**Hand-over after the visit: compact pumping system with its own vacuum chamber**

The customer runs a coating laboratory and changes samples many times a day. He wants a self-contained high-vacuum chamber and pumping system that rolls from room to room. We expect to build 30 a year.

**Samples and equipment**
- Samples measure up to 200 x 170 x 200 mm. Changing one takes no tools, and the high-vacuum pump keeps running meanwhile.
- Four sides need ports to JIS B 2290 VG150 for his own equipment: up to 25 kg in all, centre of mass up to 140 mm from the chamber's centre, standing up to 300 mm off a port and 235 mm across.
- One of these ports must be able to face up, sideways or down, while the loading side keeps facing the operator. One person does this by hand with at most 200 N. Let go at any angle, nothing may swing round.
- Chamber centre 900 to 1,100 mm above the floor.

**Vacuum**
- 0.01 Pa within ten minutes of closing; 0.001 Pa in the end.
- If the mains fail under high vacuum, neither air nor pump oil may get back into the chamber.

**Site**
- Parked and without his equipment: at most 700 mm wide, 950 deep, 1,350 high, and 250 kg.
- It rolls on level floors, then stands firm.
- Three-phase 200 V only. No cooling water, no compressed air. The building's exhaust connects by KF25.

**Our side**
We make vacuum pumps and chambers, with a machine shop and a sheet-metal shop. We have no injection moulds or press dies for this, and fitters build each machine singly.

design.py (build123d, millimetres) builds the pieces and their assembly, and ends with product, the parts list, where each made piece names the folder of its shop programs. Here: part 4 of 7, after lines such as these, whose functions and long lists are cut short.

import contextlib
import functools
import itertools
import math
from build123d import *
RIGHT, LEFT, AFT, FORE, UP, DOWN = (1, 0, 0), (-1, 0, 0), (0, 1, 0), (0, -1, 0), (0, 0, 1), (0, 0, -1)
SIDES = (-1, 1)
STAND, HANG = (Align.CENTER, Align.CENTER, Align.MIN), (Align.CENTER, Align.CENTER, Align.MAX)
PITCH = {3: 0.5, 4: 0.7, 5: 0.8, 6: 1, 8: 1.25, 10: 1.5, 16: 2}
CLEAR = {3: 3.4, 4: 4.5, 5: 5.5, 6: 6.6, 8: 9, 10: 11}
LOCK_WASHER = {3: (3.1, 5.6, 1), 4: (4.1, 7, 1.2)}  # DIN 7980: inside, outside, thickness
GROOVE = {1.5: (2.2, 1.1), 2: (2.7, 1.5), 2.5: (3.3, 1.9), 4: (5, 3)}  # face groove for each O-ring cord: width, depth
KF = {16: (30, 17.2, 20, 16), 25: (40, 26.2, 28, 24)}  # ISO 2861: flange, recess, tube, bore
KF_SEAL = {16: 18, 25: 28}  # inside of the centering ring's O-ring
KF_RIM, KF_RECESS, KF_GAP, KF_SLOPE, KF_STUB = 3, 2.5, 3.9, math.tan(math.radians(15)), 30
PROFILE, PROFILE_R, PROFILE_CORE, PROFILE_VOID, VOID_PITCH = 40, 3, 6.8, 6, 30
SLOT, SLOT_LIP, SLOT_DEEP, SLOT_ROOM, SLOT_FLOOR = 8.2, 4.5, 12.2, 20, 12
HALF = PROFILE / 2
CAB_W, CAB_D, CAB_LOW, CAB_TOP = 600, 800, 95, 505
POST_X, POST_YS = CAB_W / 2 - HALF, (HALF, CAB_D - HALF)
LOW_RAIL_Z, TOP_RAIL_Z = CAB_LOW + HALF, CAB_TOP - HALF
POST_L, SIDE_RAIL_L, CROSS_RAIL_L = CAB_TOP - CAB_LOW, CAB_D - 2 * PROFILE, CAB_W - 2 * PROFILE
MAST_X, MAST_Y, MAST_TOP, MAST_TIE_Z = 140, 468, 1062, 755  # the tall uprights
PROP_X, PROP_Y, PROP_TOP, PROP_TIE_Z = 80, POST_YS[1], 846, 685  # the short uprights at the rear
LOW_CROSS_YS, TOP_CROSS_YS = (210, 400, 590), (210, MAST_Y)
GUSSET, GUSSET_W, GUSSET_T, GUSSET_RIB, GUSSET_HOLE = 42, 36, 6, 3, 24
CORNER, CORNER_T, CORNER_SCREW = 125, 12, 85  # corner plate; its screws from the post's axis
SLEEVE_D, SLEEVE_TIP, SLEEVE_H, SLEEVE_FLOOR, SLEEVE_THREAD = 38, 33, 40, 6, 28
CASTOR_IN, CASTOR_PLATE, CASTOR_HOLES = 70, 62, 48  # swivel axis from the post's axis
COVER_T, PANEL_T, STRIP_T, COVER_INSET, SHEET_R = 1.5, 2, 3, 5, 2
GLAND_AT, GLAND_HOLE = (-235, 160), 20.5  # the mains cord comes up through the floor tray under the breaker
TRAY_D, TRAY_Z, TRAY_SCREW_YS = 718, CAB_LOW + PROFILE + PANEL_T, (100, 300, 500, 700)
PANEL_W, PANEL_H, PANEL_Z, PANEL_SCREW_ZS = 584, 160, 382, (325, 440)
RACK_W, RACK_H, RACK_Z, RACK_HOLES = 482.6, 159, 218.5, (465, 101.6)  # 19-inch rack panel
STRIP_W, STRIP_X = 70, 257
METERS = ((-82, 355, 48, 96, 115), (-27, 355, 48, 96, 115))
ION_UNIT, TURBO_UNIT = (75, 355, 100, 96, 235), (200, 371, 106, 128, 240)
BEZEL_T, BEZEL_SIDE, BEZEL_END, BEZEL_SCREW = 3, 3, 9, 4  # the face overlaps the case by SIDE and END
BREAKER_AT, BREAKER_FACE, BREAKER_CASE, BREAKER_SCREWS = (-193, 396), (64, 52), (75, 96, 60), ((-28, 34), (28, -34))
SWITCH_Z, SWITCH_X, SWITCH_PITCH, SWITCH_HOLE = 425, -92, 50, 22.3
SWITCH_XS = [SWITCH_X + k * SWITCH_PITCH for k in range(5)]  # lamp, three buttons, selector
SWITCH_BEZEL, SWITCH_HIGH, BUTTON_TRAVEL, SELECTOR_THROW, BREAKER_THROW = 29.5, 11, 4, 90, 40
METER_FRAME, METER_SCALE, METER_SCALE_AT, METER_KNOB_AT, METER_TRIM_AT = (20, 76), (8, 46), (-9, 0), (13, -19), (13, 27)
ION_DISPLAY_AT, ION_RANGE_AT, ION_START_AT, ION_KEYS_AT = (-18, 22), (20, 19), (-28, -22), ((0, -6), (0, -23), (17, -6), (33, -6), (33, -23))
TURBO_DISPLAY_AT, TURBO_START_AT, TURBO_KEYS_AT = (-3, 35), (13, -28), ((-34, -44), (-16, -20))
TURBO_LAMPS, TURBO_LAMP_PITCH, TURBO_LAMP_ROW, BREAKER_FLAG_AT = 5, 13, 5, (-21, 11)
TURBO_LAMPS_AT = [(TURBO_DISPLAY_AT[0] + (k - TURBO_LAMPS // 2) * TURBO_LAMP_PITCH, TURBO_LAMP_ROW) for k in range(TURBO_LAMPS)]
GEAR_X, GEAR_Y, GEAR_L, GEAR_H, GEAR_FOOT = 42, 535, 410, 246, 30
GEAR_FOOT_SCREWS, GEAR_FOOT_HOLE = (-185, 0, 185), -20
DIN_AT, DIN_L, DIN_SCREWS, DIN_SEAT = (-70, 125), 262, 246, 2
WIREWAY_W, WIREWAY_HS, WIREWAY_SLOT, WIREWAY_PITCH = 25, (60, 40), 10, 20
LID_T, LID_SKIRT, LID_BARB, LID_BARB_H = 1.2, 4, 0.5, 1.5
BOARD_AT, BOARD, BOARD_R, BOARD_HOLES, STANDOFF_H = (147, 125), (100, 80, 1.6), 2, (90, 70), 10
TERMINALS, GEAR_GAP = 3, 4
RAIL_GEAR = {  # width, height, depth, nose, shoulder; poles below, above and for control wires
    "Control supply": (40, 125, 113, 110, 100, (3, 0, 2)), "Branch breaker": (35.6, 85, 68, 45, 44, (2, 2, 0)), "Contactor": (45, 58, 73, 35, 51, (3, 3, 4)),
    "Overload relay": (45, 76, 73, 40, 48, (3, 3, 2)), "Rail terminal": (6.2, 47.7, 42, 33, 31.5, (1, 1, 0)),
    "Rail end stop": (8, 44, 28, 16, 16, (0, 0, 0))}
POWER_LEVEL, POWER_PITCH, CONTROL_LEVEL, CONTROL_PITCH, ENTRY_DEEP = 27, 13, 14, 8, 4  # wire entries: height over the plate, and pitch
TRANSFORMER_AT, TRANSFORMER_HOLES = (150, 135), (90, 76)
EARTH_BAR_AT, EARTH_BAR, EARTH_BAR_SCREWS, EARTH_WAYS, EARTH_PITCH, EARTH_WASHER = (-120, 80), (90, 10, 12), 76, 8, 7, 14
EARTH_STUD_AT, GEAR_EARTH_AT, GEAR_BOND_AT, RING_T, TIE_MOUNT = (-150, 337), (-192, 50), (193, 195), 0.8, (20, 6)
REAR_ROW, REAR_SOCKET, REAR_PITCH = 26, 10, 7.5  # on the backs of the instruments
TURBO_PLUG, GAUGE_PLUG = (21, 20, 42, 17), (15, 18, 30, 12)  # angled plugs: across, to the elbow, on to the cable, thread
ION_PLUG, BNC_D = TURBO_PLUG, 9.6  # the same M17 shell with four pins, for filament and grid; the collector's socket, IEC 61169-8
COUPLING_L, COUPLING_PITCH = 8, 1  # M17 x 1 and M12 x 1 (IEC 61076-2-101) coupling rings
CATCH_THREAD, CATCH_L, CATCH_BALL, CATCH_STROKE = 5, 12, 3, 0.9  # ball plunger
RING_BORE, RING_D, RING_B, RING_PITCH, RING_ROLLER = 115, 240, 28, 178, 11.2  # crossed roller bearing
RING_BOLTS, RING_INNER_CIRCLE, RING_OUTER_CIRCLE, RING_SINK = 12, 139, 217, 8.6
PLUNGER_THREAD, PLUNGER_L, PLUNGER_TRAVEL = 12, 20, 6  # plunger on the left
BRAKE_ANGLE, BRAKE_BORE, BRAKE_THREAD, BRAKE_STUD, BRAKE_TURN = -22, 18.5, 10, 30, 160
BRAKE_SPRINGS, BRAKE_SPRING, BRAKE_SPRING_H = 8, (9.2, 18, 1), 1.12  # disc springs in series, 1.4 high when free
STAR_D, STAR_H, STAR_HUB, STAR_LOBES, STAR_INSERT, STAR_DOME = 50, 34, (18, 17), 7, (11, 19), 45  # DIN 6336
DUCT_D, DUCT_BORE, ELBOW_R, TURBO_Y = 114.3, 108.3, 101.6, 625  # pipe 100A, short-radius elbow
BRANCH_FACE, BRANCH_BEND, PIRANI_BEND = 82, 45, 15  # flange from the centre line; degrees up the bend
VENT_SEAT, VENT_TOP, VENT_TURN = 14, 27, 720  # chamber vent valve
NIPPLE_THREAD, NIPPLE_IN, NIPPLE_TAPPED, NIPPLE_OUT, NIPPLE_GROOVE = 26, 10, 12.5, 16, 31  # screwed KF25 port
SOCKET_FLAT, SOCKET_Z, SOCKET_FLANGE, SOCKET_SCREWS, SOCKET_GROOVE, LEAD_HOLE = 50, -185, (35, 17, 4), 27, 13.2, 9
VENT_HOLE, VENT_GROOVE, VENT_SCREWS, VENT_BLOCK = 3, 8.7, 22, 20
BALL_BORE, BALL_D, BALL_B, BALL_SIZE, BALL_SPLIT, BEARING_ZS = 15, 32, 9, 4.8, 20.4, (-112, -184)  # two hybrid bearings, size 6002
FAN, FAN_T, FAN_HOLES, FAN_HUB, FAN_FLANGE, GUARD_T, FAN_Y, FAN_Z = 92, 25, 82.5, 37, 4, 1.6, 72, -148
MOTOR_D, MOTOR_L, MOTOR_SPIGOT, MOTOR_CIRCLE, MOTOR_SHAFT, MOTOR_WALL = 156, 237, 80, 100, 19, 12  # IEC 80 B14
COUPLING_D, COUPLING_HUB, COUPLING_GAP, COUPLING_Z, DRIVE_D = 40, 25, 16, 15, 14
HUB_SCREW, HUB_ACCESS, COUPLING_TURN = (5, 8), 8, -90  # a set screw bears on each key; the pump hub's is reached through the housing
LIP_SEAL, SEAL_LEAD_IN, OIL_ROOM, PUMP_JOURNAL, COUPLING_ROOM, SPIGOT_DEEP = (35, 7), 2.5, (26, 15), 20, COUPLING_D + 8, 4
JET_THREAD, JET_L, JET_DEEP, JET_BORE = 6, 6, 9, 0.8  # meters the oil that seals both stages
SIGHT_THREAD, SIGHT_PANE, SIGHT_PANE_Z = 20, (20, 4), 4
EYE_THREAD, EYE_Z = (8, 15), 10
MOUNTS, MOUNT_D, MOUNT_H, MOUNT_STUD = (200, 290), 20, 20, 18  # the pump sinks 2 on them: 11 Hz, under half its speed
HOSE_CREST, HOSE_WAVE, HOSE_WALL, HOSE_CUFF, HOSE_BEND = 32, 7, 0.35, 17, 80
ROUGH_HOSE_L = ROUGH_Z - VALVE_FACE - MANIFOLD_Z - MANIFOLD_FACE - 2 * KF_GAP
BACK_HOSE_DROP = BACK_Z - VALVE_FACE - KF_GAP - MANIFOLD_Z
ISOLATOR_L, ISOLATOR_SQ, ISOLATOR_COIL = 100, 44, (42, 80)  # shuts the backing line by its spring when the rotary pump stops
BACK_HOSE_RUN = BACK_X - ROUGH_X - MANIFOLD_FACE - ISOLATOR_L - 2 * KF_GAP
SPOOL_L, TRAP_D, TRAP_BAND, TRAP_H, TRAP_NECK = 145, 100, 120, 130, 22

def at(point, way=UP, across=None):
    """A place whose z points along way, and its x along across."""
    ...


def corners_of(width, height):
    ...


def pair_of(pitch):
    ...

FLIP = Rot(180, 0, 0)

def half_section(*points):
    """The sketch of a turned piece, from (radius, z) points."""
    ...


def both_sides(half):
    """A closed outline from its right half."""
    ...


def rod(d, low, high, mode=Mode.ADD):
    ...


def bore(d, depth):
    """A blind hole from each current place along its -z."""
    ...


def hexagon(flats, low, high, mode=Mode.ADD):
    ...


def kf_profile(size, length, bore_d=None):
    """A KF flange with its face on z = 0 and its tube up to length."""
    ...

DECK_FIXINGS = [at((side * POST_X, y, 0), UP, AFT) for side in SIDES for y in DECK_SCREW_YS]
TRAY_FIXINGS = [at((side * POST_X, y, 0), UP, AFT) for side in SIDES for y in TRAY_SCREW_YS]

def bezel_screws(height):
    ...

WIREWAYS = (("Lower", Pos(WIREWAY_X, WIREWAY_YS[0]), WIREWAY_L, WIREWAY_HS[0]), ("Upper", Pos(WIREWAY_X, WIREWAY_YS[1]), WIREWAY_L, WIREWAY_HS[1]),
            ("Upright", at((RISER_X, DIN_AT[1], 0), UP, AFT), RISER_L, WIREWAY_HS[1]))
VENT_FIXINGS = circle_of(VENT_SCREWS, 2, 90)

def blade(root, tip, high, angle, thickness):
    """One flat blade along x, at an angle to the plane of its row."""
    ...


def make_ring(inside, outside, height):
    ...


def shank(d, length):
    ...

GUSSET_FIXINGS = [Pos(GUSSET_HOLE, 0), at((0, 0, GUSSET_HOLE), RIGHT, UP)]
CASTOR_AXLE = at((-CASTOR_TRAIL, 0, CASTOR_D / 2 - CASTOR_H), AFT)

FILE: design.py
def make_main_bearing_outer():
    track, roller, middle = RING_PITCH / 2 + 0.25, RING_ROLLER * math.sqrt(0.5), RING_B / 2
    with BuildPart() as ring:
        revolve(half_section((track, 0), (RING_D / 2, 0), (RING_D / 2, RING_B), (track, RING_B), (track, middle + roller), (track + roller, middle),
                             (track, middle - roller)), Axis.Z)
        chamfer(ring.edges().filter_by(GeomType.CIRCLE).group_by(SortBy.RADIUS)[-1], 1.4)
        with Locations((0, 0, RING_B)), PolarLocations(RING_OUTER_CIRCLE / 2, RING_BOLTS):
            CounterBoreHole(CLEAR[8] / 2, 14 / 2, RING_SINK)
    return ring.part


def make_main_bearing_inner():
    track, roller, middle = RING_PITCH / 2, RING_ROLLER * math.sqrt(0.5), RING_B / 2
    with BuildPart() as ring:
        revolve(half_section((RING_BORE / 2, 0), (track - 0.25, 0), (track - 0.25, middle - roller), (track, middle - roller), (track + roller, middle),
                             (track, middle + roller), (track - 0.25, middle + roller), (track - 0.25, RING_B), (RING_BORE / 2, RING_B)), Axis.Z)
        chamfer(ring.edges().filter_by(GeomType.CIRCLE).group_by(SortBy.RADIUS)[0], 1.4)
        with PolarLocations(RING_INNER_CIRCLE / 2, RING_BOLTS):
            Hole(8 / 2)
    return ring.part


def ball_row(mode):
    with Locations((0, 0, BALL_B / 2)):
        Torus((BALL_BORE + BALL_D) / 4, BALL_SIZE / 2, mode=mode)


def make_turbo_bearing_inner():
    with BuildPart() as ring:
        add(make_ring(BALL_BORE, BALL_SPLIT, BALL_B))
        ball_row(Mode.ADD)
    return ring.part


def make_turbo_bearing_outer():
    with BuildPart() as ring:
        add(make_ring(BALL_SPLIT + 0.1, BALL_D, BALL_B))
        ball_row(Mode.SUBTRACT)
    return ring.part


def make_catch_ball():
    with BuildPart() as ball, Locations((0, 0, CATCH_STROKE - CATCH_BALL / 2)):
        Sphere(CATCH_BALL / 2)
    return ball.part


def make_catch_body():
    with BuildPart() as body:
        rod(CATCH_THREAD, -CATCH_L, 0)
        chamfer(body.edges().filter_by(GeomType.CIRCLE), 0.4)
        bore(CATCH_BALL - 0.08, 0.2)  # the rolled lip keeps the ball
        rod(CATCH_BALL + 0.1, -0.6 * CATCH_L, -0.2, Mode.SUBTRACT)
        with Locations((0, 0, -CATCH_L)):
            Box(CATCH_THREAD, 0.8, 0.9, align=STAND, mode=Mode.SUBTRACT)
    return body.part


def make_brake_spring():
    inside, outside, thickness = BRAKE_SPRING
    low, high = -BRAKE_SPRING_H / 2, BRAKE_SPRING_H / 2
    with BuildPart() as spring:
        revolve(half_section((outside / 2, low), (outside / 2, low + thickness), (inside / 2, high), (inside / 2, high - thickness)), Axis.Z)
    return spring.part


def make_brake_knob():
    hub, neck = STAR_HUB
    with BuildPart() as knob:
        with BuildSketch(Plane.XY.offset(neck)) as star:
            Circle(STAR_D / 2)
            with PolarLocations(0.56 * STAR_D, STAR_LOBES):
                Circle(0.15 * STAR_D, mode=Mode.SUBTRACT)
            fillet(star.vertices(), 3)
        extrude(amount=STAR_H - neck)
        with Locations((0, 0, STAR_H - STAR_DOME)):
            Sphere(STAR_DOME, mode=Mode.INTERSECT)
        fillet(knob.faces().sort_by(Axis.Z)[-1].edges(), 1.5)
        rod(hub, 0, neck)
        rod(STAR_INSERT[0], 0, STAR_INSERT[1], Mode.SUBTRACT)
    return knob.part


def make_brake_stud():
    with BuildPart() as stud:
        rod(STAR_INSERT[0], 0, STAR_INSERT[1])  # moulded into the knob
        rod(BRAKE_THREAD, -BRAKE_STUD, 0)
        chamfer(stud.edges().sort_by(Axis.Z)[0], 0.6 * PITCH[BRAKE_THREAD])
    return stud.part


def make_plunger_body():
    with BuildPart() as body:
        rod(PLUNGER_THREAD, -PLUNGER_L, 0)
        hexagon(14, 0, 7)
        Hole(6.06 / 2)
    return body.part


def make_plunger_pin():
    with BuildPart() as pin:
        revolve(half_section(*shank(6, PLUNGER_L + PLUNGER_TRAVEL)[:3], (3, 7.3), (8, 7.3), (8, 16), (12.5, 21), (12.5, 26), (8, 31), (0, 31)), Axis.Z)
        fillet(pin.edges().filter_by(GeomType.CIRCLE).filter_by_position(Axis.Z, 15, 32), 4)
    return pin.part


# ================================================================ bought vacuum parts
def elbow_branch(bend, way, across):
    """A branch's flange, about the centre of the bend; way is as at the elbow's lower end."""
    return Rot(bend, 0, 0) * at((0, ELBOW_R, 0), way, across) * Pos(0, 0, BRANCH_FACE)


ELBOW_PORTS = {"roughing": (25, elbow_branch(BRANCH_BEND, LEFT, AFT)), "vent": (16, elbow_branch(BRANCH_BEND, RIGHT, UP)),
               "ion": (25, elbow_branch(BRANCH_BEND, AFT, LEFT)), "pirani": (16, elbow_branch(PIRANI_BEND, AFT, LEFT))}


def make_duct_elbow():
    with BuildPart() as elbow:
        with BuildSketch():
            with Locations(Pos(0, ELBOW_R) * Rot(0, 0, 45)):
                Circle(DUCT_D / 2)
                Circle(DUCT_BORE / 2, mode=Mode.SUBTRACT)
        revolve(axis=Axis.X, revolution_arc=90)
        for size, port in ELBOW_PORTS.values():
            with Locations(port):
                bore(KF[size][2], KF_STUB + 5)
    return elbow.part


def make_weld_stub(size):
    with BuildPart() as stub:
        revolve(half_section(*kf_profile(size, KF_STUB)), Axis.Z)
    return stub.part


def make_centering_ring(size):
    _, recess, _, clear = KF[size]
    with BuildPart() as ring:
        Cylinder(recess / 2 - 0.1, 8)
        Cylinder(KF_SEAL[size] / 2, KF_GAP)
        Hole(clear / 2)
    return ring.part


def make_centering_seal(size):
    with BuildPart() as seal:
        with BuildSketch(Plane.XZ):
            with Locations((KF_SEAL[size] / 2 + 2.8, 0)):
                RectangleRounded(5.6, KF_GAP, 0.4 * KF_GAP)  # a cord of 5, squeezed between the faces
        revolve(axis=Axis.Z)
    return seal.part


def make_kf_clamp_half(size):
    rim, throat = KF[size][0] / 2, KF[size][2] / 2 + 1.5
    outside = rim + 7.5
    flank = [(r, KF_RIM + KF_GAP / 2 + 0.02 + KF_SLOPE * (rim - r)) for r in (throat, rim + 1)]
    upper = [*reversed(flank), (throat, 8), (outside, 8)]
    with BuildPart() as clamp:
        revolve(half_section(*upper, *[(r, -z) for r, z in reversed(upper)]), Axis.Z)
        with Locations((outside + 5, 0)):
            Box(18, 18, 16)  # lug
        with Locations((outside + 12, 0)):
            Box(13.4, 18, 5.4, mode=Mode.SUBTRACT)  # the bolt swings into this fork
        with Locations((-outside - 2, 0)):
            Box(9, 10, 16)
        split(bisect_by=Plane(at((0, 1, 0), AFT)))
        with Locations((-outside - 6.5, 0)):
            rod(12, 0, 8)  # hinge
            rod(12.2, -8, 0, Mode.SUBTRACT)
    return clamp.part


def make_kf_bolt(size):
    with BuildPart() as bolt:
        with Locations(at((KF[size][0] / 2 + 15.5, 0, 0), FORE)):
            rod(5, -13, 25)
            rod(10, -13, -9)  # eye
            rod(11, 9, 17)  # wing nut
            with Locations((0, 0, 18)):
                Box(3, 26, 10)
    return bolt.part


def hose_waves(length):
    """Radius and distance of each root and crest of a corrugated hose."""
    count = 2 * round(length / HOSE_WAVE)
    return [(HOSE_CREST / 2 if k % 2 else KF[25][3] / 2 + 1, k * length / count) for k in range(count + 1)]

def straight_hose(length):
    """A KF25 flange and cuff, and corrugations up to length."""
    waves = [(r, HOSE_CUFF + z) for r, z in hose_waves(length - HOSE_CUFF)]
    *outside, inside = kf_profile(25, HOSE_CUFF)
    with BuildPart() as hose:
        revolve(half_section(*outside, *waves, *[(r - HOSE_WALL, z) for r, z in reversed(waves)], inside), Axis.Z)
    return hose.part


def make_roughing_hose():
    with BuildPart() as hose:
        with Locations(Pos(), Pos(0, 0, ROUGH_HOSE_L) * FLIP):
            add(straight_hose(ROUGH_HOSE_L / 2))
    return hose.part


def make_backing_hose():
    """Runs along z from the backing valve, then bends toward +x."""
    centre = Axis((HOSE_BEND, 0, BACK_HOSE_DROP - HOSE_BEND), AFT)
    root, folds = KF[25][3] / 2 + 1, round(math.pi / 2 * HOSE_BEND / HOSE_WAVE)
    with BuildPart() as hose:
        with BuildSketch(Plane.XY.offset(centre.position.Z)):
            Circle(root)
            Circle(root - 0.6, mode=Mode.SUBTRACT)
        revolve(axis=centre, revolution_arc=90)
        fold = revolve(half_section((root - 0.3, -2.6), (HOSE_CREST / 2, 0), (root - 0.3, 2.6)), Axis.Z, mode=Mode.PRIVATE)
        with Locations(*[Pos(centre.position) * Rot(0, (k + 0.5) * 90 / folds, 0) * Pos(-HOSE_BEND, 0) for k in range(folds)]):
            add(fold)
        add(straight_hose(BACK_HOSE_DROP - HOSE_BEND))
        with Locations(at((BACK_HOSE_RUN, 0, BACK_HOSE_DROP), LEFT, DOWN)):
            add(straight_hose(BACK_HOSE_RUN - HOSE_BEND))
    return hose.part


def make_exhaust_spool():
    with BuildPart() as spool:
        revolve(half_section(*kf_profile(25, SPOOL_L / 2)), Axis.Z)
        mirror(about=Plane.XY.offset(SPOOL_L / 2))
    return spool.part


def make_mist_trap():
    middle, can, band = TRAP_NECK + TRAP_H / 2, TRAP_D / 2, TRAP_BAND / 2
    lower = [(can - 4, TRAP_NECK + 4), (KF[25][3] / 2, TRAP_NECK + 4), *kf_profile(25, TRAP_NECK)[:-1], (can, TRAP_NECK), (can, middle - 10), (band, middle - 10)]
    with BuildPart() as trap:
        revolve(half_section(*lower, *[(r, 2 * middle - z) for r, z in reversed(lower)]), Axis.Z)
        fillet([e for e in trap.edges().filter_by(GeomType.CIRCLE) if e.radius > can + 1 or e.radius > can - 1 and abs(e.center().Z - middle) > 11], 7)
    return trap.part


def blind_kf(size, neck):
    """The KF flange and sensor tube that a gauge or small valve stands on."""
    revolve(half_section(*kf_profile(size, neck)), Axis.Z)


PIRANI_SOCKET, ION_SOCKET, TURBO_SOCKET_OUT, COIL_LEAD = 60, 62, 32, at((24, 40, 96), RIGHT)
ION_COLLECTOR = at((31, 0, 47), RIGHT)


def make_pirani_head():
    with BuildPart() as gauge:
        blind_kf(16, 20)
        rod(30, 20, 54)
        rod(16, 54, PIRANI_SOCKET)
        rod(GAUGE_PLUG[3], PIRANI_SOCKET, PIRANI_SOCKET + COUPLING_L)
    return gauge.part


def make_ion_gauge_head():
    with BuildPart() as gauge:
        blind_kf(25, 38)
        rod(38, 38, 57)
        rod(22, 57, ION_SOCKET)
        rod(ION_PLUG[3], ION_SOCKET, ION_SOCKET + COUPLING_L)
        with Locations(ION_COLLECTOR):
            rod(BNC_D, -14, 0)
    return gauge.part


def make_chamber_vent_body():
    with BuildPart() as body:
        revolve(half_section(*kf_profile(16, 14, 4)), Axis.Z)
        hexagon(19, 14, VENT_TOP)
        rod(8, VENT_SEAT, VENT_TOP, Mode.SUBTRACT)
        with Locations(at((0, 0, VENT_SEAT + 3), AFT)):
            bore(2, 12)  # air inlet
    return body.part


def make_chamber_vent_screw():
    with BuildPart() as screw:
        rod(22, VENT_TOP + 2, VENT_TOP + 10)
        chamfer(screw.edges().filter_by(GeomType.CIRCLE), 1)
        rod(8, VENT_SEAT + 5, VENT_TOP + 2)
        rod(6, VENT_SEAT, VENT_SEAT + 5)
    return screw.part


def make_solenoid_vent():
    with BuildPart() as valve:
        blind_kf(25, 42)
        hexagon(32, 42, 60)
        rod(20, 60, 122)
        rod(16, 122, 150)  # air filter
        with Locations((0, 0, 96)):
            Box(32, 32, 44)
            with Locations(at((0, 0, 0), AFT)):
                rod(48, 16, 64)  # coil
    return valve.part


ISOLATOR_LEAD = at((-ISOLATOR_COIL[1], 0, ISOLATOR_L / 2), LEFT)


def make_isolation_valve():
    """Drawn open."""
    with BuildPart() as valve:
        revolve(half_section(*kf_profile(25, ISOLATOR_L / 2)), Axis.Z)
        mirror(about=Plane.XY.offset(ISOLATOR_L / 2))
        with Locations(at((0, 0, ISOLATOR_L / 2), LEFT)):
            Box(ISOLATOR_SQ, ISOLATOR_SQ, ISOLATOR_SQ)
            rod(ISOLATOR_COIL[0], 0, ISOLATOR_COIL[1])
        Hole(KF[25][3] / 2)
    return valve.part


def make_turbo_vent():
    with BuildPart() as valve:
        with Locations((0, -6.5, 0)):
            Box(16, 45, VENT_BLOCK, align=STAND)
        fillet(valve.edges().filter_by(Axis.Y).group_by(Axis.Z)[-1], 3)
        rod(VENT_HOLE, 0, VENT_BLOCK / 2, Mode.SUBTRACT)
        with Locations(*VENT_FIXINGS):
            Hole(CLEAR[4] / 2)
        with Locations(at((8, -22, 11), RIGHT)):
            rod(11, 0, 50)
            rod(16, 10, 34)
            rod(15, 48, 62)
    return valve.part


def make_turbo_socket():
    with BuildPart() as socket:
        with BuildSketch():
            RectangleRounded(*SOCKET_FLANGE[:2], 4)
            with Locations(*pair_of(SOCKET_SCREWS)):
                Circle(CLEAR[3] / 2, mode=Mode.SUBTRACT)
        extrude(amount=SOCKET_FLANGE[2])
        rod(16, SOCKET_FLANGE[2], 20)
        rod(TURBO_PLUG[0], 20, TURBO_SOCKET_OUT)
        rod(TURBO_PLUG[3], TURBO_SOCKET_OUT, TURBO_SOCKET_OUT + COUPLING_L)
    return socket.part


FAN_LEAD = at((30, FAN / 2, FAN_FLANGE / 2), AFT)


def make_fan_frame():
    with BuildPart() as frame:
        with BuildSketch(Plane.XY, Plane.XY.offset(FAN_T - FAN_FLANGE)):
            RectangleRounded(FAN, FAN, 4)
        extrude(amount=FAN_FLANGE)
        rod(FAN - 0.4, 0, FAN_T)
        Hole(88.2 / 2)
        rod(FAN_HUB, 0, 3)
        with PolarLocations(0, 2, 45, 180):
            Box(FAN - 2, 4, 3, align=STAND)  # struts
        rod(8, 3, 18)  # bearing tube
        with GridLocations(FAN_HOLES, FAN_HOLES, 2, 2):
            Hole(4.3 / 2)
    return frame.part


def make_fan_rotor():
    with BuildPart() as rotor:
        rod(FAN_HUB, 3.4, FAN_T - 0.5)
        with Locations((0, 0, 14)), PolarLocations(0, 7):
            add(blade(15, 44, 18, 50, 1.2))
        rod(86, 0, FAN_T, Mode.INTERSECT)
        rod(8.1, 0, 18, Mode.SUBTRACT)
    return rotor.part


def make_fan_guard():
    with BuildPart() as guard:
        with BuildSketch():
            for radius in range(43, 7, -7):
                Circle(radius)
                Circle(radius - GUARD_T, mode=Mode.SUBTRACT)
            with PolarLocations(0, 2, 45, 180):
                Rectangle(FAN_HOLES * math.sqrt(2), 2 * GUARD_T)
            with GridLocations(FAN_HOLES, FAN_HOLES, 2, 2):
                Circle(4.3)
                Circle(CLEAR[4] / 2, mode=Mode.SUBTRACT)
        extrude(amount=GUARD_T)
    return guard.part


# ================================================================ bought parts of the rotary pump
MOTOR_GLAND = at((-63, 97, -102), LEFT)


def make_motor_case():
    front, back = -42, 62 - MOTOR_L
    with BuildPart() as motor:
        with BuildSketch(Plane.XY.offset(front)):
            Circle(0.44 * MOTOR_D)
            with PolarLocations(0.45 * MOTOR_D, 36):
                Rectangle(0.1 * MOTOR_D, 2.8)  # fins
        extrude(amount=back - front)
        rod(150, front - 18, front)
        rod(120, front, 0)
        rod(MOTOR_SPIGOT, 0, 3)
        rod(MOTOR_D + 1, -MOTOR_L, back)  # fan cowl
        fillet(motor.edges().group_by(Axis.Z)[0], 18)
        with BuildSketch(Plane.XY.offset(-MOTOR_L)):
            for radius in range(56, 15, -10):
                Circle(radius)
                Circle(radius - 5, mode=Mode.SUBTRACT)
            with PolarLocations(0, 3):
                Rectangle(MOTOR_D, 6, mode=Mode.SUBTRACT)
        extrude(amount=4, mode=Mode.SUBTRACT)  # air grille
        with Locations((0, 92, -102)):
            Box(98, 56, 98)  # terminal box
        with Locations((0, 120, -102)):
            Box(102, 8, 102)
        with Locations(MOTOR_GLAND):
            rod(20, -14, 0)
        with PolarLocations(MOTOR_CIRCLE / 2, 4, 45):
            bore(6, 12)
        rod(MOTOR_SHAFT + 0.2, back, 3, Mode.SUBTRACT)
    return motor.part


def make_motor_shaft():
    with BuildPart() as shaft:
        rod(MOTOR_SHAFT, 63 - MOTOR_L, 40)
        chamfer(shaft.edges().group_by(Axis.Z)[-1], 1)
        with Locations((0, 9, 20)):
            Box(6, 6, 30)  # key
    return shaft.part


def jaws(count, start, inner, low, high, play):
    spread = COUPLING_D * math.tan(math.radians(15 - play))
    with BuildSketch(Plane.XY.offset(low)) as sectors:
        with PolarLocations(0, count, start):
            Polygon((0, 0), (COUPLING_D, -spread), (COUPLING_D, spread), align=None)
        Circle(COUPLING_D / 2, mode=Mode.INTERSECT)
        Circle(inner, mode=Mode.SUBTRACT)
    extrude(sectors.sketch, amount=high - low)


def hub_screw(radius):
    return at((0, radius, COUPLING_HUB / 2), AFT)


def make_coupling_hub(shaft, key, keyway):
    with BuildPart() as hub:
        rod(COUPLING_D, 0, COUPLING_HUB)
        jaws(3, 0, 13, COUPLING_HUB, COUPLING_HUB + COUPLING_GAP - 2, 0.1)
        Hole(shaft / 2)
        Box(key, shaft / 2 + keyway, COUPLING_HUB, align=(Align.CENTER, Align.MIN, Align.MIN), mode=Mode.SUBTRACT)
        with Locations(hub_screw(COUPLING_D / 2)):
            bore(HUB_SCREW[0], COUPLING_D / 2)
    return hub.part


def make_coupling_spider():
    with BuildPart() as spider:
        rod(25.4, 0, COUPLING_GAP)
        jaws(6, 30, 12, 2, COUPLING_GAP - 2, 0)
        Hole(9)
    return spider.part


def make_lip_seal():
    shaft, outside, width = PUMP_JOURNAL / 2 - 0.1, LIP_SEAL[0] / 2, LIP_SEAL[1]
    with BuildPart() as seal:
        revolve(half_section((shaft + 1.6, 0), (outside, 0), (outside, width), (outside - 2, width), (outside - 2, 2), (shaft + 2.6, 2),
                             (shaft + 2.6, 6.5), (shaft + 1.5, 6.5), (shaft, 5), (shaft + 1.5, 2)), Axis.Z)
    return seal.part


def make_oil_plug():
    with BuildPart() as plug:  # DIN 908 M16 x 1.5
        rod(16, -12, 0)
        rod(21, 0, 4)
        hexagon(8, -4, 4, Mode.SUBTRACT)
    return plug.part


def make_sight_glass():
    with BuildPart() as glass:
        rod(SIGHT_THREAD, -9, 0)
        hexagon(30, 0, 10)
        Hole(15 / 2)
        rod(SIGHT_PANE[0], SIGHT_PANE_Z, 10, Mode.SUBTRACT)
    return glass.part


def make_sight_pane():
    with BuildPart() as pane:
        rod(SIGHT_PANE[0], 0, SIGHT_PANE[1])
    return pane.part


def make_oil_jet():
    with BuildPart() as jet:
        revolve(half_section(*shank(JET_THREAD, JET_L), (0, 0)), Axis.Z)
        hexagon(8, 0, 4)
        Hole(JET_BORE / 2)
    return jet.part


def make_eye_bolt():
    with BuildPart() as eye:  # DIN 580 M8
        revolve(half_section(*shank(EYE_THREAD[0], 13), (10, 0), (9, 6), (0, 6)), Axis.Z)
        with Locations(at((0, 0, 18.5), AFT)):
            Torus(14, 4)
    return eye.part


def make_rubber_mount():
    with BuildPart() as mount:
        rod(MOUNT_D, 0, MOUNT_H)
        rod(6, -MOUNT_STUD, MOUNT_H + MOUNT_STUD)
    return mount.part


# ================================================================ bought electrical parts: z = 0 is the panel's face
def wire_entries(mouth, count, pitch, size=5):
    """A row of terminals along the mouth's x."""
    with Locations(mouth), GridLocations(pitch, 0, count, 1):
        Box(size, size, ENTRY_DEEP, align=HANG, mode=Mode.SUBTRACT)


def rear_sockets(unit):
    """The mouths for an instrument's signal contact, its head or motor, its supply, and an ion collector."""
    _, _, width, _, depth = unit
    aside = (width - METERS[0][2]) / 2
    return [at((x, y, -depth - REAR_SOCKET), DOWN) for x, y in ((0, REAR_ROW), (aside, 0), (0, -REAR_ROW), (aside, REAR_ROW))]


def make_instrument_case(unit):
    _, _, width, height, depth = unit
    with BuildPart() as case:
        with BuildSketch():
            RectangleRounded(width, height, 2)
            with Locations(*bezel_screws(height)):
                Circle(CLEAR[3] / 2, mode=Mode.SUBTRACT)
        extrude(amount=BEZEL_T)
        Box(width - 2 * BEZEL_SIDE, height - 2 * BEZEL_END, depth, align=HANG)
        signal, head, supply, collector = rear_sockets(unit)
        for mouth, count in ((signal, 2), (supply, 3)):
            with Locations(mouth):
                Box(count * REAR_PITCH + 3, 12, REAR_SOCKET, align=HANG)
            wire_entries(mouth, count, REAR_PITCH)
        with Locations(head):
            if unit in METERS:
                Box(31, 12.5, REAR_SOCKET, align=HANG)  # D-sub 9
            else:
                rod(TURBO_PLUG[0], -REAR_SOCKET, 0)  # M17
        if unit == ION_UNIT:
            with Locations(collector):
                rod(BNC_D, -REAR_SOCKET, 0)
    return case.part


def make_window(width, height, open_width=0, open_height=0):
    with BuildPart() as window:
        with BuildSketch():
            RectangleRounded(width, height, 1)
            if open_width:
                RectangleRounded(open_width, open_height, 1, mode=Mode.SUBTRACT)
        extrude(amount=1.5)
    return window.part


def make_meter_scale():
    with BuildPart() as dial:
        add(make_window(*METER_SCALE))
        with Locations((-1, 0, 1.5)), GridLocations(0, 4, 1, 11):
            Box(4, 0.5, 0.3, align=HANG, mode=Mode.SUBTRACT)
    return dial.part


def make_round_key(d, high):
    with BuildPart() as key:
        rod(d, 0, high)
        fillet(key.edges().group_by(Axis.Z)[-1], 1)
    return key.part


def make_meter_trimmer():
    with BuildPart() as trimmer:
        add(make_round_key(6, 2))
        with Locations((0, 0, 2)):
            Box(0.8, 6, 1, align=HANG, mode=Mode.SUBTRACT)
    return trimmer.part


BREAKER_PIVOT, BREAKER_POLE = Pos(-3, 0, -4), BREAKER_CASE[0] / 3
BREAKER_LOAD, BREAKER_LINE = (at((0, side * 30, -PANEL_T - BREAKER_CASE[2]), DOWN) for side in SIDES)


def make_main_breaker():
    with BuildPart() as breaker:
        with Locations((0, 0, -PANEL_T)):
            Box(*BREAKER_CASE, align=HANG)
            Box(*BREAKER_FACE, PANEL_T + BEZEL_T, align=STAND)
            with Locations(*BREAKER_SCREWS):
                bore(4, 8)
        with Locations(BREAKER_PIVOT * at((0, 0, 0), RIGHT)):
            Cylinder(14.05, 14.2, mode=Mode.SUBTRACT)
        with Locations((20, -14)):
            rod(7, 0, 4.5)  # test button
        with Locations((*BREAKER_FLAG_AT, BEZEL_T)):
            add(make_window(14, 10))  # leakage indicator
        for mouth in (BREAKER_LOAD, BREAKER_LINE):
            wire_entries(mouth, 3, BREAKER_POLE, 8)
    return breaker.part


def make_breaker_toggle():
    with BuildPart() as toggle:
        Cylinder(14, 14, rotation=(0, 90, 0))
        with Locations(Rot(BREAKER_THROW / 2, 0, 0)):
            Box(14, 7, 24, align=STAND)
    return toggle.part


def make_switch_barrel():
    with BuildPart() as barrel:
        rod(SWITCH_BEZEL, 0, SWITCH_HIGH)
        chamfer(barrel.edges().group_by(Axis.Z)[-1], 1.5)
        rod(22, -14, 0)
        rod(22.7, 2, SWITCH_HIGH, Mode.SUBTRACT)
        rod(10.1, -12, 2, Mode.SUBTRACT)
    return barrel.part


SWITCH_BACK, SWITCH_POLES = at((0, 0, -52), DOWN, AFT), 28


def make_switch_block():
    with BuildPart() as block:
        rod(29, -18, -PANEL_T)  # ring nut
        with Locations((0, 0, -18)):
            Box(30, 40, 34, align=HANG)
        bore(22, 16)
        with Locations(SWITCH_BACK), Locations(*pair_of(SWITCH_POLES)):
            bore(6.6, 3)  # terminal screws
    return block.part


def make_button_cap():
    with BuildPart() as cap:
        rod(22.5, 2 + BUTTON_TRAVEL, SWITCH_HIGH + 1)
        fillet(cap.edges().group_by(Axis.Z)[-1], 1)
        rod(10, -6, 2 + BUTTON_TRAVEL)
    return cap.part


def make_selector_knob():
    with BuildPart() as knob:
        with BuildSketch(Plane.XY.offset(SWITCH_HIGH + 1)):
            SlotOverall(36, 9, rotation=90)
        extrude(amount=16)
        fillet(knob.edges().group_by(Axis.Z)[-1], 2)
        rod(28, SWITCH_HIGH + 0.5, SWITCH_HIGH + 5)
        rod(22.5, 2, SWITCH_HIGH + 1)
        rod(10, -6, 2)
    return knob.part


def make_power_lamp():
    with BuildPart() as lamp:
        rod(SWITCH_BEZEL, 0, 16)
        fillet(lamp.edges().group_by(Axis.Z)[-1], 6)
        rod(22, -14, 0)
    return lamp.part


def make_din_rail():
    with BuildPart() as rail:  # EN 60715, 35 x 7.5
        with BuildSketch(Plane.YZ):
            Polygon(*both_sides([(13.5, 0), (13.5, 6.5), (17.5, 6.5), (17.5, 7.5), (12.5, 7.5), (12.5, 1)]), align=None)
        extrude(amount=DIN_L / 2, both=True)
        with Locations(*pair_of(DIN_SCREWS)):
            Hole(CLEAR[4] / 2)
    return rail.part


def rail_mouth(piece, row):
    """The mouth and the pitch of a rail device's terminals: below (0), above (1), or for control wires (2)."""
    side, level, pitch = ((-1, POWER_LEVEL, POWER_PITCH), (1, POWER_LEVEL, POWER_PITCH), (1, CONTROL_LEVEL, CONTROL_PITCH))[row]
    return at((0, side * RAIL_GEAR[piece][1] / 2, level - DIN_SEAT), (0, side, 0)), pitch


def make_rail_device(piece):
    width, height, depth, nose, shoulder, poles = RAIL_GEAR[piece]
    with BuildPart() as device:
        Box(width, height, shoulder + 5.5, align=STAND)
        Box(width, nose, depth + 5.5, align=STAND)
        Box(width, 32, 5.5, align=STAND, mode=Mode.SUBTRACT)
        with Locations((0, 0, 4.3)):
            Box(width, 35.2, 1.2, align=STAND, mode=Mode.SUBTRACT)
        for row, count in enumerate(poles):
            if count:
                mouth, pitch = rail_mouth(piece, row)
                wire_entries(mouth, count, pitch)
    return device.part


def make_wireway(length, height, width=WIREWAY_W):
    with BuildPart() as duct:
        Box(length, width, height, align=STAND)
        with Locations((0, 0, 2)):
            Box(length, width - 3, height, align=STAND, mode=Mode.SUBTRACT)
        with Locations((0, 0, 8)), GridLocations(WIREWAY_PITCH, 0, length // WIREWAY_PITCH, 1):
            Box(WIREWAY_SLOT, width, height, align=STAND, mode=Mode.SUBTRACT)
        with Locations((0, 0, height - LID_SKIRT)), GridLocations(0, width, 1, 2):
            Box(length, 2 * LID_BARB, LID_BARB_H, align=STAND, mode=Mode.SUBTRACT)
        with Locations(*pair_of(length / 2)):
            Hole(CLEAR[4] / 2)
    return duct.part


def make_wireway_lid(length):
    side, hook = WIREWAY_W / 2, LID_BARB_H - LID_SKIRT
    with BuildPart() as lid:
        with BuildSketch(Plane.YZ):
            Polygon(*both_sides([(side, 0), (side, hook), (side - LID_BARB, hook), (side, -LID_SKIRT), (side + LID_T, -LID_SKIRT), (side + LID_T, LID_T)]),
                    align=None)
        extrude(amount=length / 2, both=True)
    return lid.part


def make_standoff():
    with BuildPart() as post:
        hexagon(5.5, 0, STANDOFF_H)
        rod(3, -6, 0)
        rod(3, STANDOFF_H - 7, STANDOFF_H, Mode.SUBTRACT)
    return post.part


PRIMARY, SECONDARY = (at((-40, side * 40, 128), LEFT) for side in (1, -1))


def make_transformer():
    with BuildPart() as transformer:
        with Locations((0, 0, 30)):
            Box(66, 98, 60, align=STAND)  # winding
        fillet(transformer.edges().filter_by(Axis.Z), 14)
        Box(106, 96, 2, align=STAND)  # foot
        Box(102, 48, 114, align=STAND)  # core
        with Locations((0, 0, 114)):
            Box(80, 110, 3, align=STAND)
            with GridLocations(0, 80, 1, 2):
                Box(80, 30, 26, align=STAND)  # terminal blocks
            with Locations((22, SECONDARY.position.Y)):
                Cylinder(7, 34, align=STAND)  # cap of the secondary's fuse
        for mouth in (PRIMARY, SECONDARY):
            wire_entries(mouth, 3, REAR_PITCH)
        with GridLocations(*TRANSFORMER_HOLES, 2, 2):
            rod(CLEAR[4], 0, 2, Mode.SUBTRACT)
    return transformer.part


EARTH_MOUTH = at((0, EARTH_BAR[1] / 2, 7), AFT)
EARTH_IN, EARTH_OUT = (Pos(ways * EARTH_PITCH / 2, 0) * EARTH_MOUTH for ways in (1 - EARTH_WAYS, 1))  # the cord's way, and the middle of the others


def make_earth_bar():
    with BuildPart() as bar:
        Box(*EARTH_BAR, align=STAND)
        wire_entries(EARTH_MOUTH, EARTH_WAYS, EARTH_PITCH)
        with Locations((0, 0, EARTH_BAR[2])), GridLocations(EARTH_PITCH, 0, EARTH_WAYS, 1):
            rod(5.5, 0, 2.5)  # clamping screws
        with Locations(*pair_of(EARTH_BAR_SCREWS)):
            Hole(CLEAR[4] / 2)
    return bar.part


def make_tie_mount():
    side, high = TIE_MOUNT
    with BuildPart() as mount:
        Box(side, side, 2, align=STAND)
        Box(side / 2, side / 2, high, align=STAND)
        with Locations((0, 0, 2)):
            Box(5.5, side, 2.2, align=STAND, mode=Mode.SUBTRACT)
    return mount.part


def plug_tail(plug):
    _, elbow, tail, _ = plug
    return at((tail, 0, elbow), RIGHT)


def make_angled_plug(d, elbow, tail, ring):
    """Stands on its socket's mouth; the cable leaves along x."""
    with BuildPart() as plug:
        rod(d, 0, elbow + d / 2 + 1)
        fillet(plug.edges().group_by(Axis.Z)[-1], 1.5)
        with Locations(at((0, 0, elbow), RIGHT)):
            rod(d - 2, 0, tail - 8)
            rod(d - 6, tail - 8, tail)
        rod(ring, 0, COUPLING_L + 2, Mode.SUBTRACT)
    return plug.part


def make_cable_gland():
    with BuildPart() as gland:
        rod(24, 6.5, 27)
        fillet(gland.edges().group_by(Axis.Z)[-1], 5)
        hexagon(25, 0, 6.5)
        hexagon(25, 10, 19)
        rod(20, -8, 0)
        Hole(12 / 2)
    return gland.part


# ================================================================ places, in the order of assembly
# Screws and nuts on the rotary pump, its mounts, the fan, the levers and the knobs, and the catches, go in with thread locker, those in the vacuum dry
PLACE = {}  # each copy's place
BODIES = {"frame": []}
ORDER, JOINS, JOINTS, STOPS, FOLLOWERS, SPRINGS, HARNESSES = [], [], [], [], [], [], []
BENCHES = [ORDER]  # the last one takes the steps


def point(place):
    return [round(v, 3) for v in place.position]


def heading(place, way=UP):
    """The direction in the machine of a direction in the place."""
    return [round(v, 6) + 0 for v in (place * Pos(way)).position - place.position]


def put(piece, places, body=None):
    """Names one copy of the piece for each place."""
    first = sum(name.rpartition("-")[0] == piece for name in PLACE) + 1
    names = [f"{piece}-{first + k}" for k in range(len(places))]
    PLACE.update(zip(names, places))
    if body:
        BODIES.setdefault(body, []).extend(names)
    return names


def step(names, way=None, travel=60, **how):
    BENCHES[-1].append({"put": list(names), **({"from": list(way), "travel": travel} if way else {}), **how})


def fit_all(piece, places, way=None, travel=60, body=None, singly=False):
    """Puts copies in; without a way each comes along its own z."""
    if singly:
        return [fit(piece, place, way, travel, body) for place in places]
    names = put(piece, places, body)
    ways = [tuple(way or heading(place)) for place in places]
    for each in dict.fromkeys(ways):
        step([name for name, its in zip(names, ways) if its == each], each, travel)
    return names


def fit(piece, place, way=None, travel=60, body=None):
    return fit_all(piece, [place], way, travel, body)[0]


def fit_unit(parts, way, travel=60):
    """Puts in the parts of one bought unit together: (piece, place) or (piece, place, body)."""
    names = [put(piece, [place], *body)[0] for piece, place, *body in parts]
    step(names, way, travel)
    return names


@contextlib.contextmanager
def group(name, way=None, travel=60, **how):
    """What is fitted inside is built aside, and then goes in as one."""
    BENCHES.append([])
    yield
    steps = BENCHES.pop()
    BENCHES[-1].append({"group": name, "steps": steps})
    step([f"@{name}"], way, travel, **how)


def join(kind, first, *others):
    JOINS.extend([other, first, kind] for other in others)


def joint(name, kind, on, moves, place, way=UP, **words):
    JOINTS.append({"name": name, "type": kind, "on": on, "moves": moves, "at": point(place), "axis": heading(place, way), **words})


def screws(kind, d, length, seats, body=None, singly=False):
    return fit_all(f"{kind} M{d}x{length}", seats, None, length + 1, body, singly)


def locked_screws(d, length, seats, body):
    """Vented screws on spring washers, where no thread locker may go."""
    fit_all(f"Lock washer M{d}", seats, None, 10, body)
    screws("Vented screw", d, length, [seat * Pos(0, 0, LOCK_WASHER[d][2]) for seat in seats], body)


def flange_bolts(kind, seats, body=None, singly=False):
    fit_all("Washer M10", seats, None, 10, body, singly)
    return screws(kind, 10, 30, [seat * Pos(0, 0, 2) for seat in seats], body, singly)


def hammer_nuts(d, faces):
    """Drops a nut into the slot under each face and turns it; the slot runs along the face's x."""
    for name, face in zip(put(f"Hammer nut M{d}", [face * Pos(0, 0, -SLOT_LIP) for face in faces]), faces):
        step([name], heading(face), 12, turn={"at": point(face), "axis": heading(face), "angle": 90})


def on(base, places, z=0):
    return [base * place * Pos(0, 0, z) for place in places]


def face_seal(piece, face, cord, body=None):
    """Lays an O-ring in the groove of a face."""
    return fit(piece, face * Pos(0, 0, -GROOVE[cord][1] / 2), travel=10, body=body)


def stretched_on(piece, places, body=None):
    names = put(piece, places, body)
    step(names, in_place="opened")  # a rubber ring is stretched or folded into its groove
    return names


def kf_ring(size, flange):
    """Lays the centering ring on a flange whose z points outward, and gives the face of its mate."""
    middle = flange * Pos(0, 0, KF_GAP / 2)
    fit_unit([(f"KF{size} centering ring", middle), (f"KF{size} seal", middle)], heading(flange), 8)
    return flange * Pos(0, 0, KF_GAP)


def fit_by(piece, place, way, travel, onward, body=None):
    """Puts a copy in round corners: outward it goes along way, and then by the onward moves."""
    names = put(piece, [place], body)
    step(names, path=[[travel * v for v in way], *map(list, onward)])
    return names[0]


def kf_clamp(size, flange, first, second, turn=0, onward=()):
    middle = flange * Pos(0, 0, KF_GAP / 2) * Rot(0, 0, turn)
    for place in (middle, middle * FLIP):
        half = fit_by(f"KF{size} clamp half", place, heading(place, AFT), KF[size][0] / 2 + 7, onward)
        JOINS.extend([half, held, "clamp"] for held in (first, second))
    fit_by(f"KF{size} clamp bolt", middle, heading(middle, RIGHT), 13, onward)


def kf_fit(piece, size, flange, mate, turn=0, travel=20):
    name = fit(piece, kf_ring(size, flange), travel=travel)
    kf_clamp(size, flange, mate, name, turn)
    return name


def weld_stubs(vessel, base, ports):
    stubs = {use: fit(f"KF{size} weld stub", base * port * FLIP, heading(base * port), 20) for use, (size, port) in ports.items()}
    join("weld", vessel, *stubs.values())  # TIG
    return stubs


def port_nipple(seat, piece="Port nipple", ring="Nipple O-ring"):
    """Screws a nipple into a pump, and gives it with its flange's face."""
    fit(ring, seat * Pos(0, 0, GROOVE[2][1] / 2), travel=10)
    return fit(piece, seat, travel=20), seat * Pos(0, 0, NIPPLE_OUT)


# ---------------------------------------------------------------- cabinet
def rail_with_screws(piece, start, length):
    """The heads stand off the rail's ends, and slide in the slots of its neighbours."""
    fit(piece, start)
    screws("Button screw", 8, 20, on(start, [FLIP, Pos(0, 0, length)], SLOT_LIP))


def cross_rail(y, z, way, travel):
    with group(f"cross rail {y:g} {z:g}", way, travel):
        rail_with_screws("Cross rail", at((-CROSS_RAIL_L / 2, y, z), RIGHT), CROSS_RAIL_L)


def ladder(piece, z, cross_ys):
    for side in SIDES:
        rail_with_screws(piece, at((side * POST_X, PROFILE, z), AFT), SIDE_RAIL_L)
    for y in cross_ys:
        cross_rail(y, z, AFT, CAB_D - y)


def fit_gussets(places, way=FORE):
    for place in places:
        hammer_nuts(6, on(place, GUSSET_FIXINGS))
        fit("Gusset", place, way)
        fit_all("Cap screw M6x16", on(place, GUSSET_FIXINGS, GUSSET_T), travel=GUSSET)


def flat_gussets(y, z, way):
    """In the two corners between a cross rail and the side rails."""
    fit_gussets([at((side * CROSS_RAIL_L / 2, y + way * HALF, z), (0, way, 0), (-side, 0, 0)) for side in SIDES], UP)


def end_rails(z, way):
    """The rails between the posts; gussets square the corners."""
    for y, inward in zip(POST_YS, (1, -1)):
        cross_rail(y, z, way, 60)
        flat_gussets(y, z, inward)


def fit_sheet(piece, place, fixings, thickness, travel=60, **how):
    """The screws sit on masked seats and the nuts' ribs bite through the anodising, which earths the sheet to the frame."""
    hammer_nuts(4, on(place, fixings))
    step(put(piece, [place]), None if how else heading(place), travel, **how)
    screws("Button screw", 4, 10, on(place, fixings, thickness))


def build_base():
    ladder("Lower side rail", LOW_RAIL_Z, LOW_CROSS_YS)
    spots = [(-POST_X, POST_YS[0]), (POST_X, POST_YS[0]), (POST_X, POST_YS[1]), (-POST_X, POST_YS[1])]
    corners = [Pos(x, y, CAB_LOW) * Rot(0, 0, 90 * k) for k, (x, y) in enumerate(spots)]
    fit_all("Post", corners)
    end_rails(LOW_RAIL_Z, DOWN)
    for k, corner in enumerate(corners, 1):
        slots = on(corner, [at((CORNER_SCREW, 0, 0), DOWN), at((0, CORNER_SCREW, 0), DOWN, AFT)])
        under = corner * Pos(0, 0, -CORNER_T)
        hammer_nuts(6, slots)
        fit("Corner plate", corner, DOWN)
        screws("Cap screw", 6, 20, [slot * Pos(0, 0, CORNER_T) for slot in slots])
        fit("Foot sleeve", under * FLIP)
        fit("Cap screw M8x30", under * FLIP * Pos(0, 0, SLEEVE_FLOOR), travel=70)
        with group(f"foot {k}", DOWN, 30):
            fit("Levelling foot", corner * Pos(0, 0, -CAB_LOW))
            fit("Thin nut M16", under * Pos(0, 0, -SLEEVE_H) * FLIP, UP)
        swivel = Pos((under * Pos(CASTOR_IN, CASTOR_IN)).position) * Rot(0, 0, 180 * (corner.position.X < 0))
        fit_unit([("Castor plate", swivel), ("Castor fork", swivel, f"fork {k}"), ("Castor wheel", swivel * CASTOR_AXLE, f"wheel {k}")], DOWN)
        screws("Button screw", 6, 12, [seat * FLIP for seat in on(swivel, corners_of(CASTOR_HOLES, CASTOR_HOLES), -2)])
        joint(f"castor swivel {k}", "hinge", "frame", f"fork {k}", swivel)
        joint(f"castor wheel {k}", "hinge", f"fork {k}", f"wheel {k}", swivel * CASTOR_AXLE)
    fit_sheet("Floor tray", Pos(0, 0, TRAY_Z - PANEL_T), TRAY_FIXINGS, PANEL_T, POST_L)


def build_switchgear():
    plate = at((GEAR_X, GEAR_Y, TRAY_Z), RIGHT)
    fit("Gear plate", plate, UP, POST_L)
    screws("Button screw", 4, 6, [Pos(GEAR_X + GEAR_FOOT_HOLE, GEAR_Y + y, TRAY_Z + PANEL_T) for y in GEAR_FOOT_SCREWS])
    rail = fit("DIN rail", plate * Pos(*DIN_AT))
    screws("Button screw", 4, 6, on(plate * Pos(*DIN_AT), pair_of(DIN_SCREWS), 1))
    x = -DIN_SCREWS / 2
    for piece in ("Rail end stop", *["Rail terminal"] * TERMINALS, "Control supply", "Branch breaker", "Contactor", "Overload relay", "Rail end stop"):
        width = RAIL_GEAR[piece][0]
        x += width + (0 if piece.startswith("Rail") else GEAR_GAP)
        join("snap", rail, fit(piece, plate * Pos(*DIN_AT) * Pos(x - width / 2, 0, DIN_SEAT), travel=20))
    for which, place, length, _ in WIREWAYS:
        fit(f"{which} wiring duct", plate * place)
        screws("Button screw", 4, 6, on(plate * place, pair_of(length / 2), 2))
    board = plate * Pos(*BOARD_AT)
    fit_all("Board standoff", on(board, corners_of(*BOARD_HOLES)))
    fit("Relay board", board * Pos(0, 0, STANDOFF_H))
    screws("Button screw", 3, 6, on(board, corners_of(*BOARD_HOLES), STANDOFF_H + BOARD[2]))
    transformer = Pos(*TRANSFORMER_AT, TRAY_Z)
    fit("Transformer", transformer, travel=POST_L)
    screws("Button screw", 4, 6, on(transformer, corners_of(*TRANSFORMER_HOLES), 2))
    bar = Pos(*EARTH_BAR_AT, TRAY_Z)
    fit("Earth bar", bar)
    screws("Cap screw", 4, 16, on(bar, pair_of(EARTH_BAR_SCREWS), EARTH_BAR[2]))
    fit("Cable gland", Pos(*GLAND_AT, TRAY_Z - PANEL_T) * FLIP)
    fit("Gland nut", Pos(*GLAND_AT, TRAY_Z))


def build_top_frame():
    with group("top frame", UP):
        ladder("Upper side rail", TOP_RAIL_Z, TOP_CROSS_YS)
    end_rails(TOP_RAIL_Z, UP)
    for way in SIDES:
        flat_gussets(MAST_Y, TOP_RAIL_Z, way)  # they keep the rail under the tall uprights from twisting
    fit_gussets([at((side * CROSS_RAIL_L / 2, PROP_Y, TOP_RAIL_Z - HALF), DOWN, (-side, 0, 0)) for side in SIDES], AFT)


def build_stand():
    for name, x, y, tie_z in (("Main", MAST_X, MAST_Y, MAST_TIE_Z), ("Rear", PROP_X, PROP_Y, PROP_TIE_Z)):
        for side in SIDES:
            fit(f"{name} upright", Pos(side * x, y, CAB_TOP))
            fit_gussets([at((side * x + way * HALF, y, CAB_TOP), UP, (way, 0, 0)) for way in SIDES])
        fit(f"{name} tie", at((HALF - x, y, tie_z), RIGHT), FORE)
        fit_gussets([at((side * (x - HALF), y, tie_z + way * HALF), (0, 0, way), (-side, 0, 0)) for way in SIDES for side in SIDES])
    fit_sheet("Deck cover", Pos(0, 0, CAB_TOP), DECK_FIXINGS, COVER_T, MAST_TOP - CAB_TOP)


def on_panel(x, z):
    return at((x, PROFILE, z), FORE)


PANEL_EARTH = on_panel(*EARTH_STUD_AT) * at((0, 0, -PANEL_T), DOWN, LEFT)


def fit_instrument(piece, unit, details):
    x, z, _, height, depth = unit
    face = on_panel(x, z)
    fit_unit([(piece, face), *[(part, face * Pos(*spot, BEZEL_T)) for part, spot in details]], FORE, depth + 60)
    screws("Button screw", 3, 6, on(face, bezel_screws(height), BEZEL_T))

def build_front():
    slots = [at((side * POST_X, PROFILE, z), AFT, UP) for side in SIDES for z in PANEL_SCREW_ZS]
    hammer_nuts(4, slots)
    fit("Instrument panel", on_panel(0, PANEL_Z), RIGHT, CAB_W)
    screws("Button screw", 4, 10, [slot * Pos(0, 0, PANEL_T) for slot in slots])
    screws("Button screw", 4, 12, [on_panel(*EARTH_STUD_AT)])  # locked by a nut, its shank is the panel's earth stud
    fit("Nut M4", PANEL_EARTH, travel=20)
    breaker = on_panel(*BREAKER_AT)
    parts = fit_unit([("Main breaker", breaker), ("Breaker toggle", breaker * BREAKER_PIVOT, "breaker toggle")], AFT)
    screws("Button screw", 4, 8, on(breaker, [Pos(*spot) for spot in BREAKER_SCREWS]))
    joint("breaker", "hinge", "frame", "breaker toggle", breaker * BREAKER_PIVOT, LEFT, range=[0, BREAKER_THROW], holds_by=parts)
    lamp, *buttons, selector = [on_panel(x, SWITCH_Z) for x in SWITCH_XS]
    fit("Power lamp", lamp)
    fit("Lamp block", lamp, AFT)
    for use, seat in zip(("rotary pump", "turbo", "gauge"), buttons):
        parts = fit_unit([("Button barrel", seat), ("Button cap", seat, f"{use} button cap")], FORE)
        fit("Button block", seat, AFT)
        joint(f"{use} button", "slide", "frame", f"{use} button cap", seat, DOWN, range=[0, BUTTON_TRAVEL], holds_by=parts)
    parts = fit_unit([("Selector barrel", selector), ("Selector knob", selector, "selector knob")], FORE)
    fit("Selector block", selector, AFT)
    joint("selector", "hinge", "frame", "selector knob", selector, DOWN, range=[0, SELECTOR_THROW], holds_by=parts)
    for unit in METERS:
        fit_instrument("Pirani meter", unit, [("Meter frame", METER_SCALE_AT), ("Meter scale", METER_SCALE_AT), ("Meter knob", METER_KNOB_AT),
                                              ("Meter trimmer", METER_TRIM_AT)])
    fit_instrument("Ion gauge controller", ION_UNIT, [("Ion display", ION_DISPLAY_AT), ("Ion range display", ION_RANGE_AT), ("Ion start key", ION_START_AT),
                                                      *[("Ion key", spot) for spot in ION_KEYS_AT]])
    fit_instrument("Turbo controller", TURBO_UNIT, [("Turbo display", TURBO_DISPLAY_AT), ("Turbo start key", TURBO_START_AT),
                                                    *[("Turbo key", spot) for spot in TURBO_KEYS_AT], *[("Turbo lens", spot) for spot in TURBO_LAMPS_AT]])
    rack = on_panel(0, RACK_Z)
    for side in SIDES:
        slots = [at((side * POST_X, PROFILE, RACK_Z + way * RACK_HOLES[1] / 2), AFT, UP) for way in SIDES]
        hammer_nuts(4, slots)
        fit("Rack strip", rack * Rot(0, 0, 180 * (side < 0)) * Pos(STRIP_X, 0), (side, 0, 0), 90)
        screws("Button screw", 4, 12, [slot * Pos(0, 0, STRIP_T) for slot in slots])
    fit("Blank panel", rack)
    screws("Button screw", 5, 8, on(rack, corners_of(*RACK_HOLES), PANEL_T))
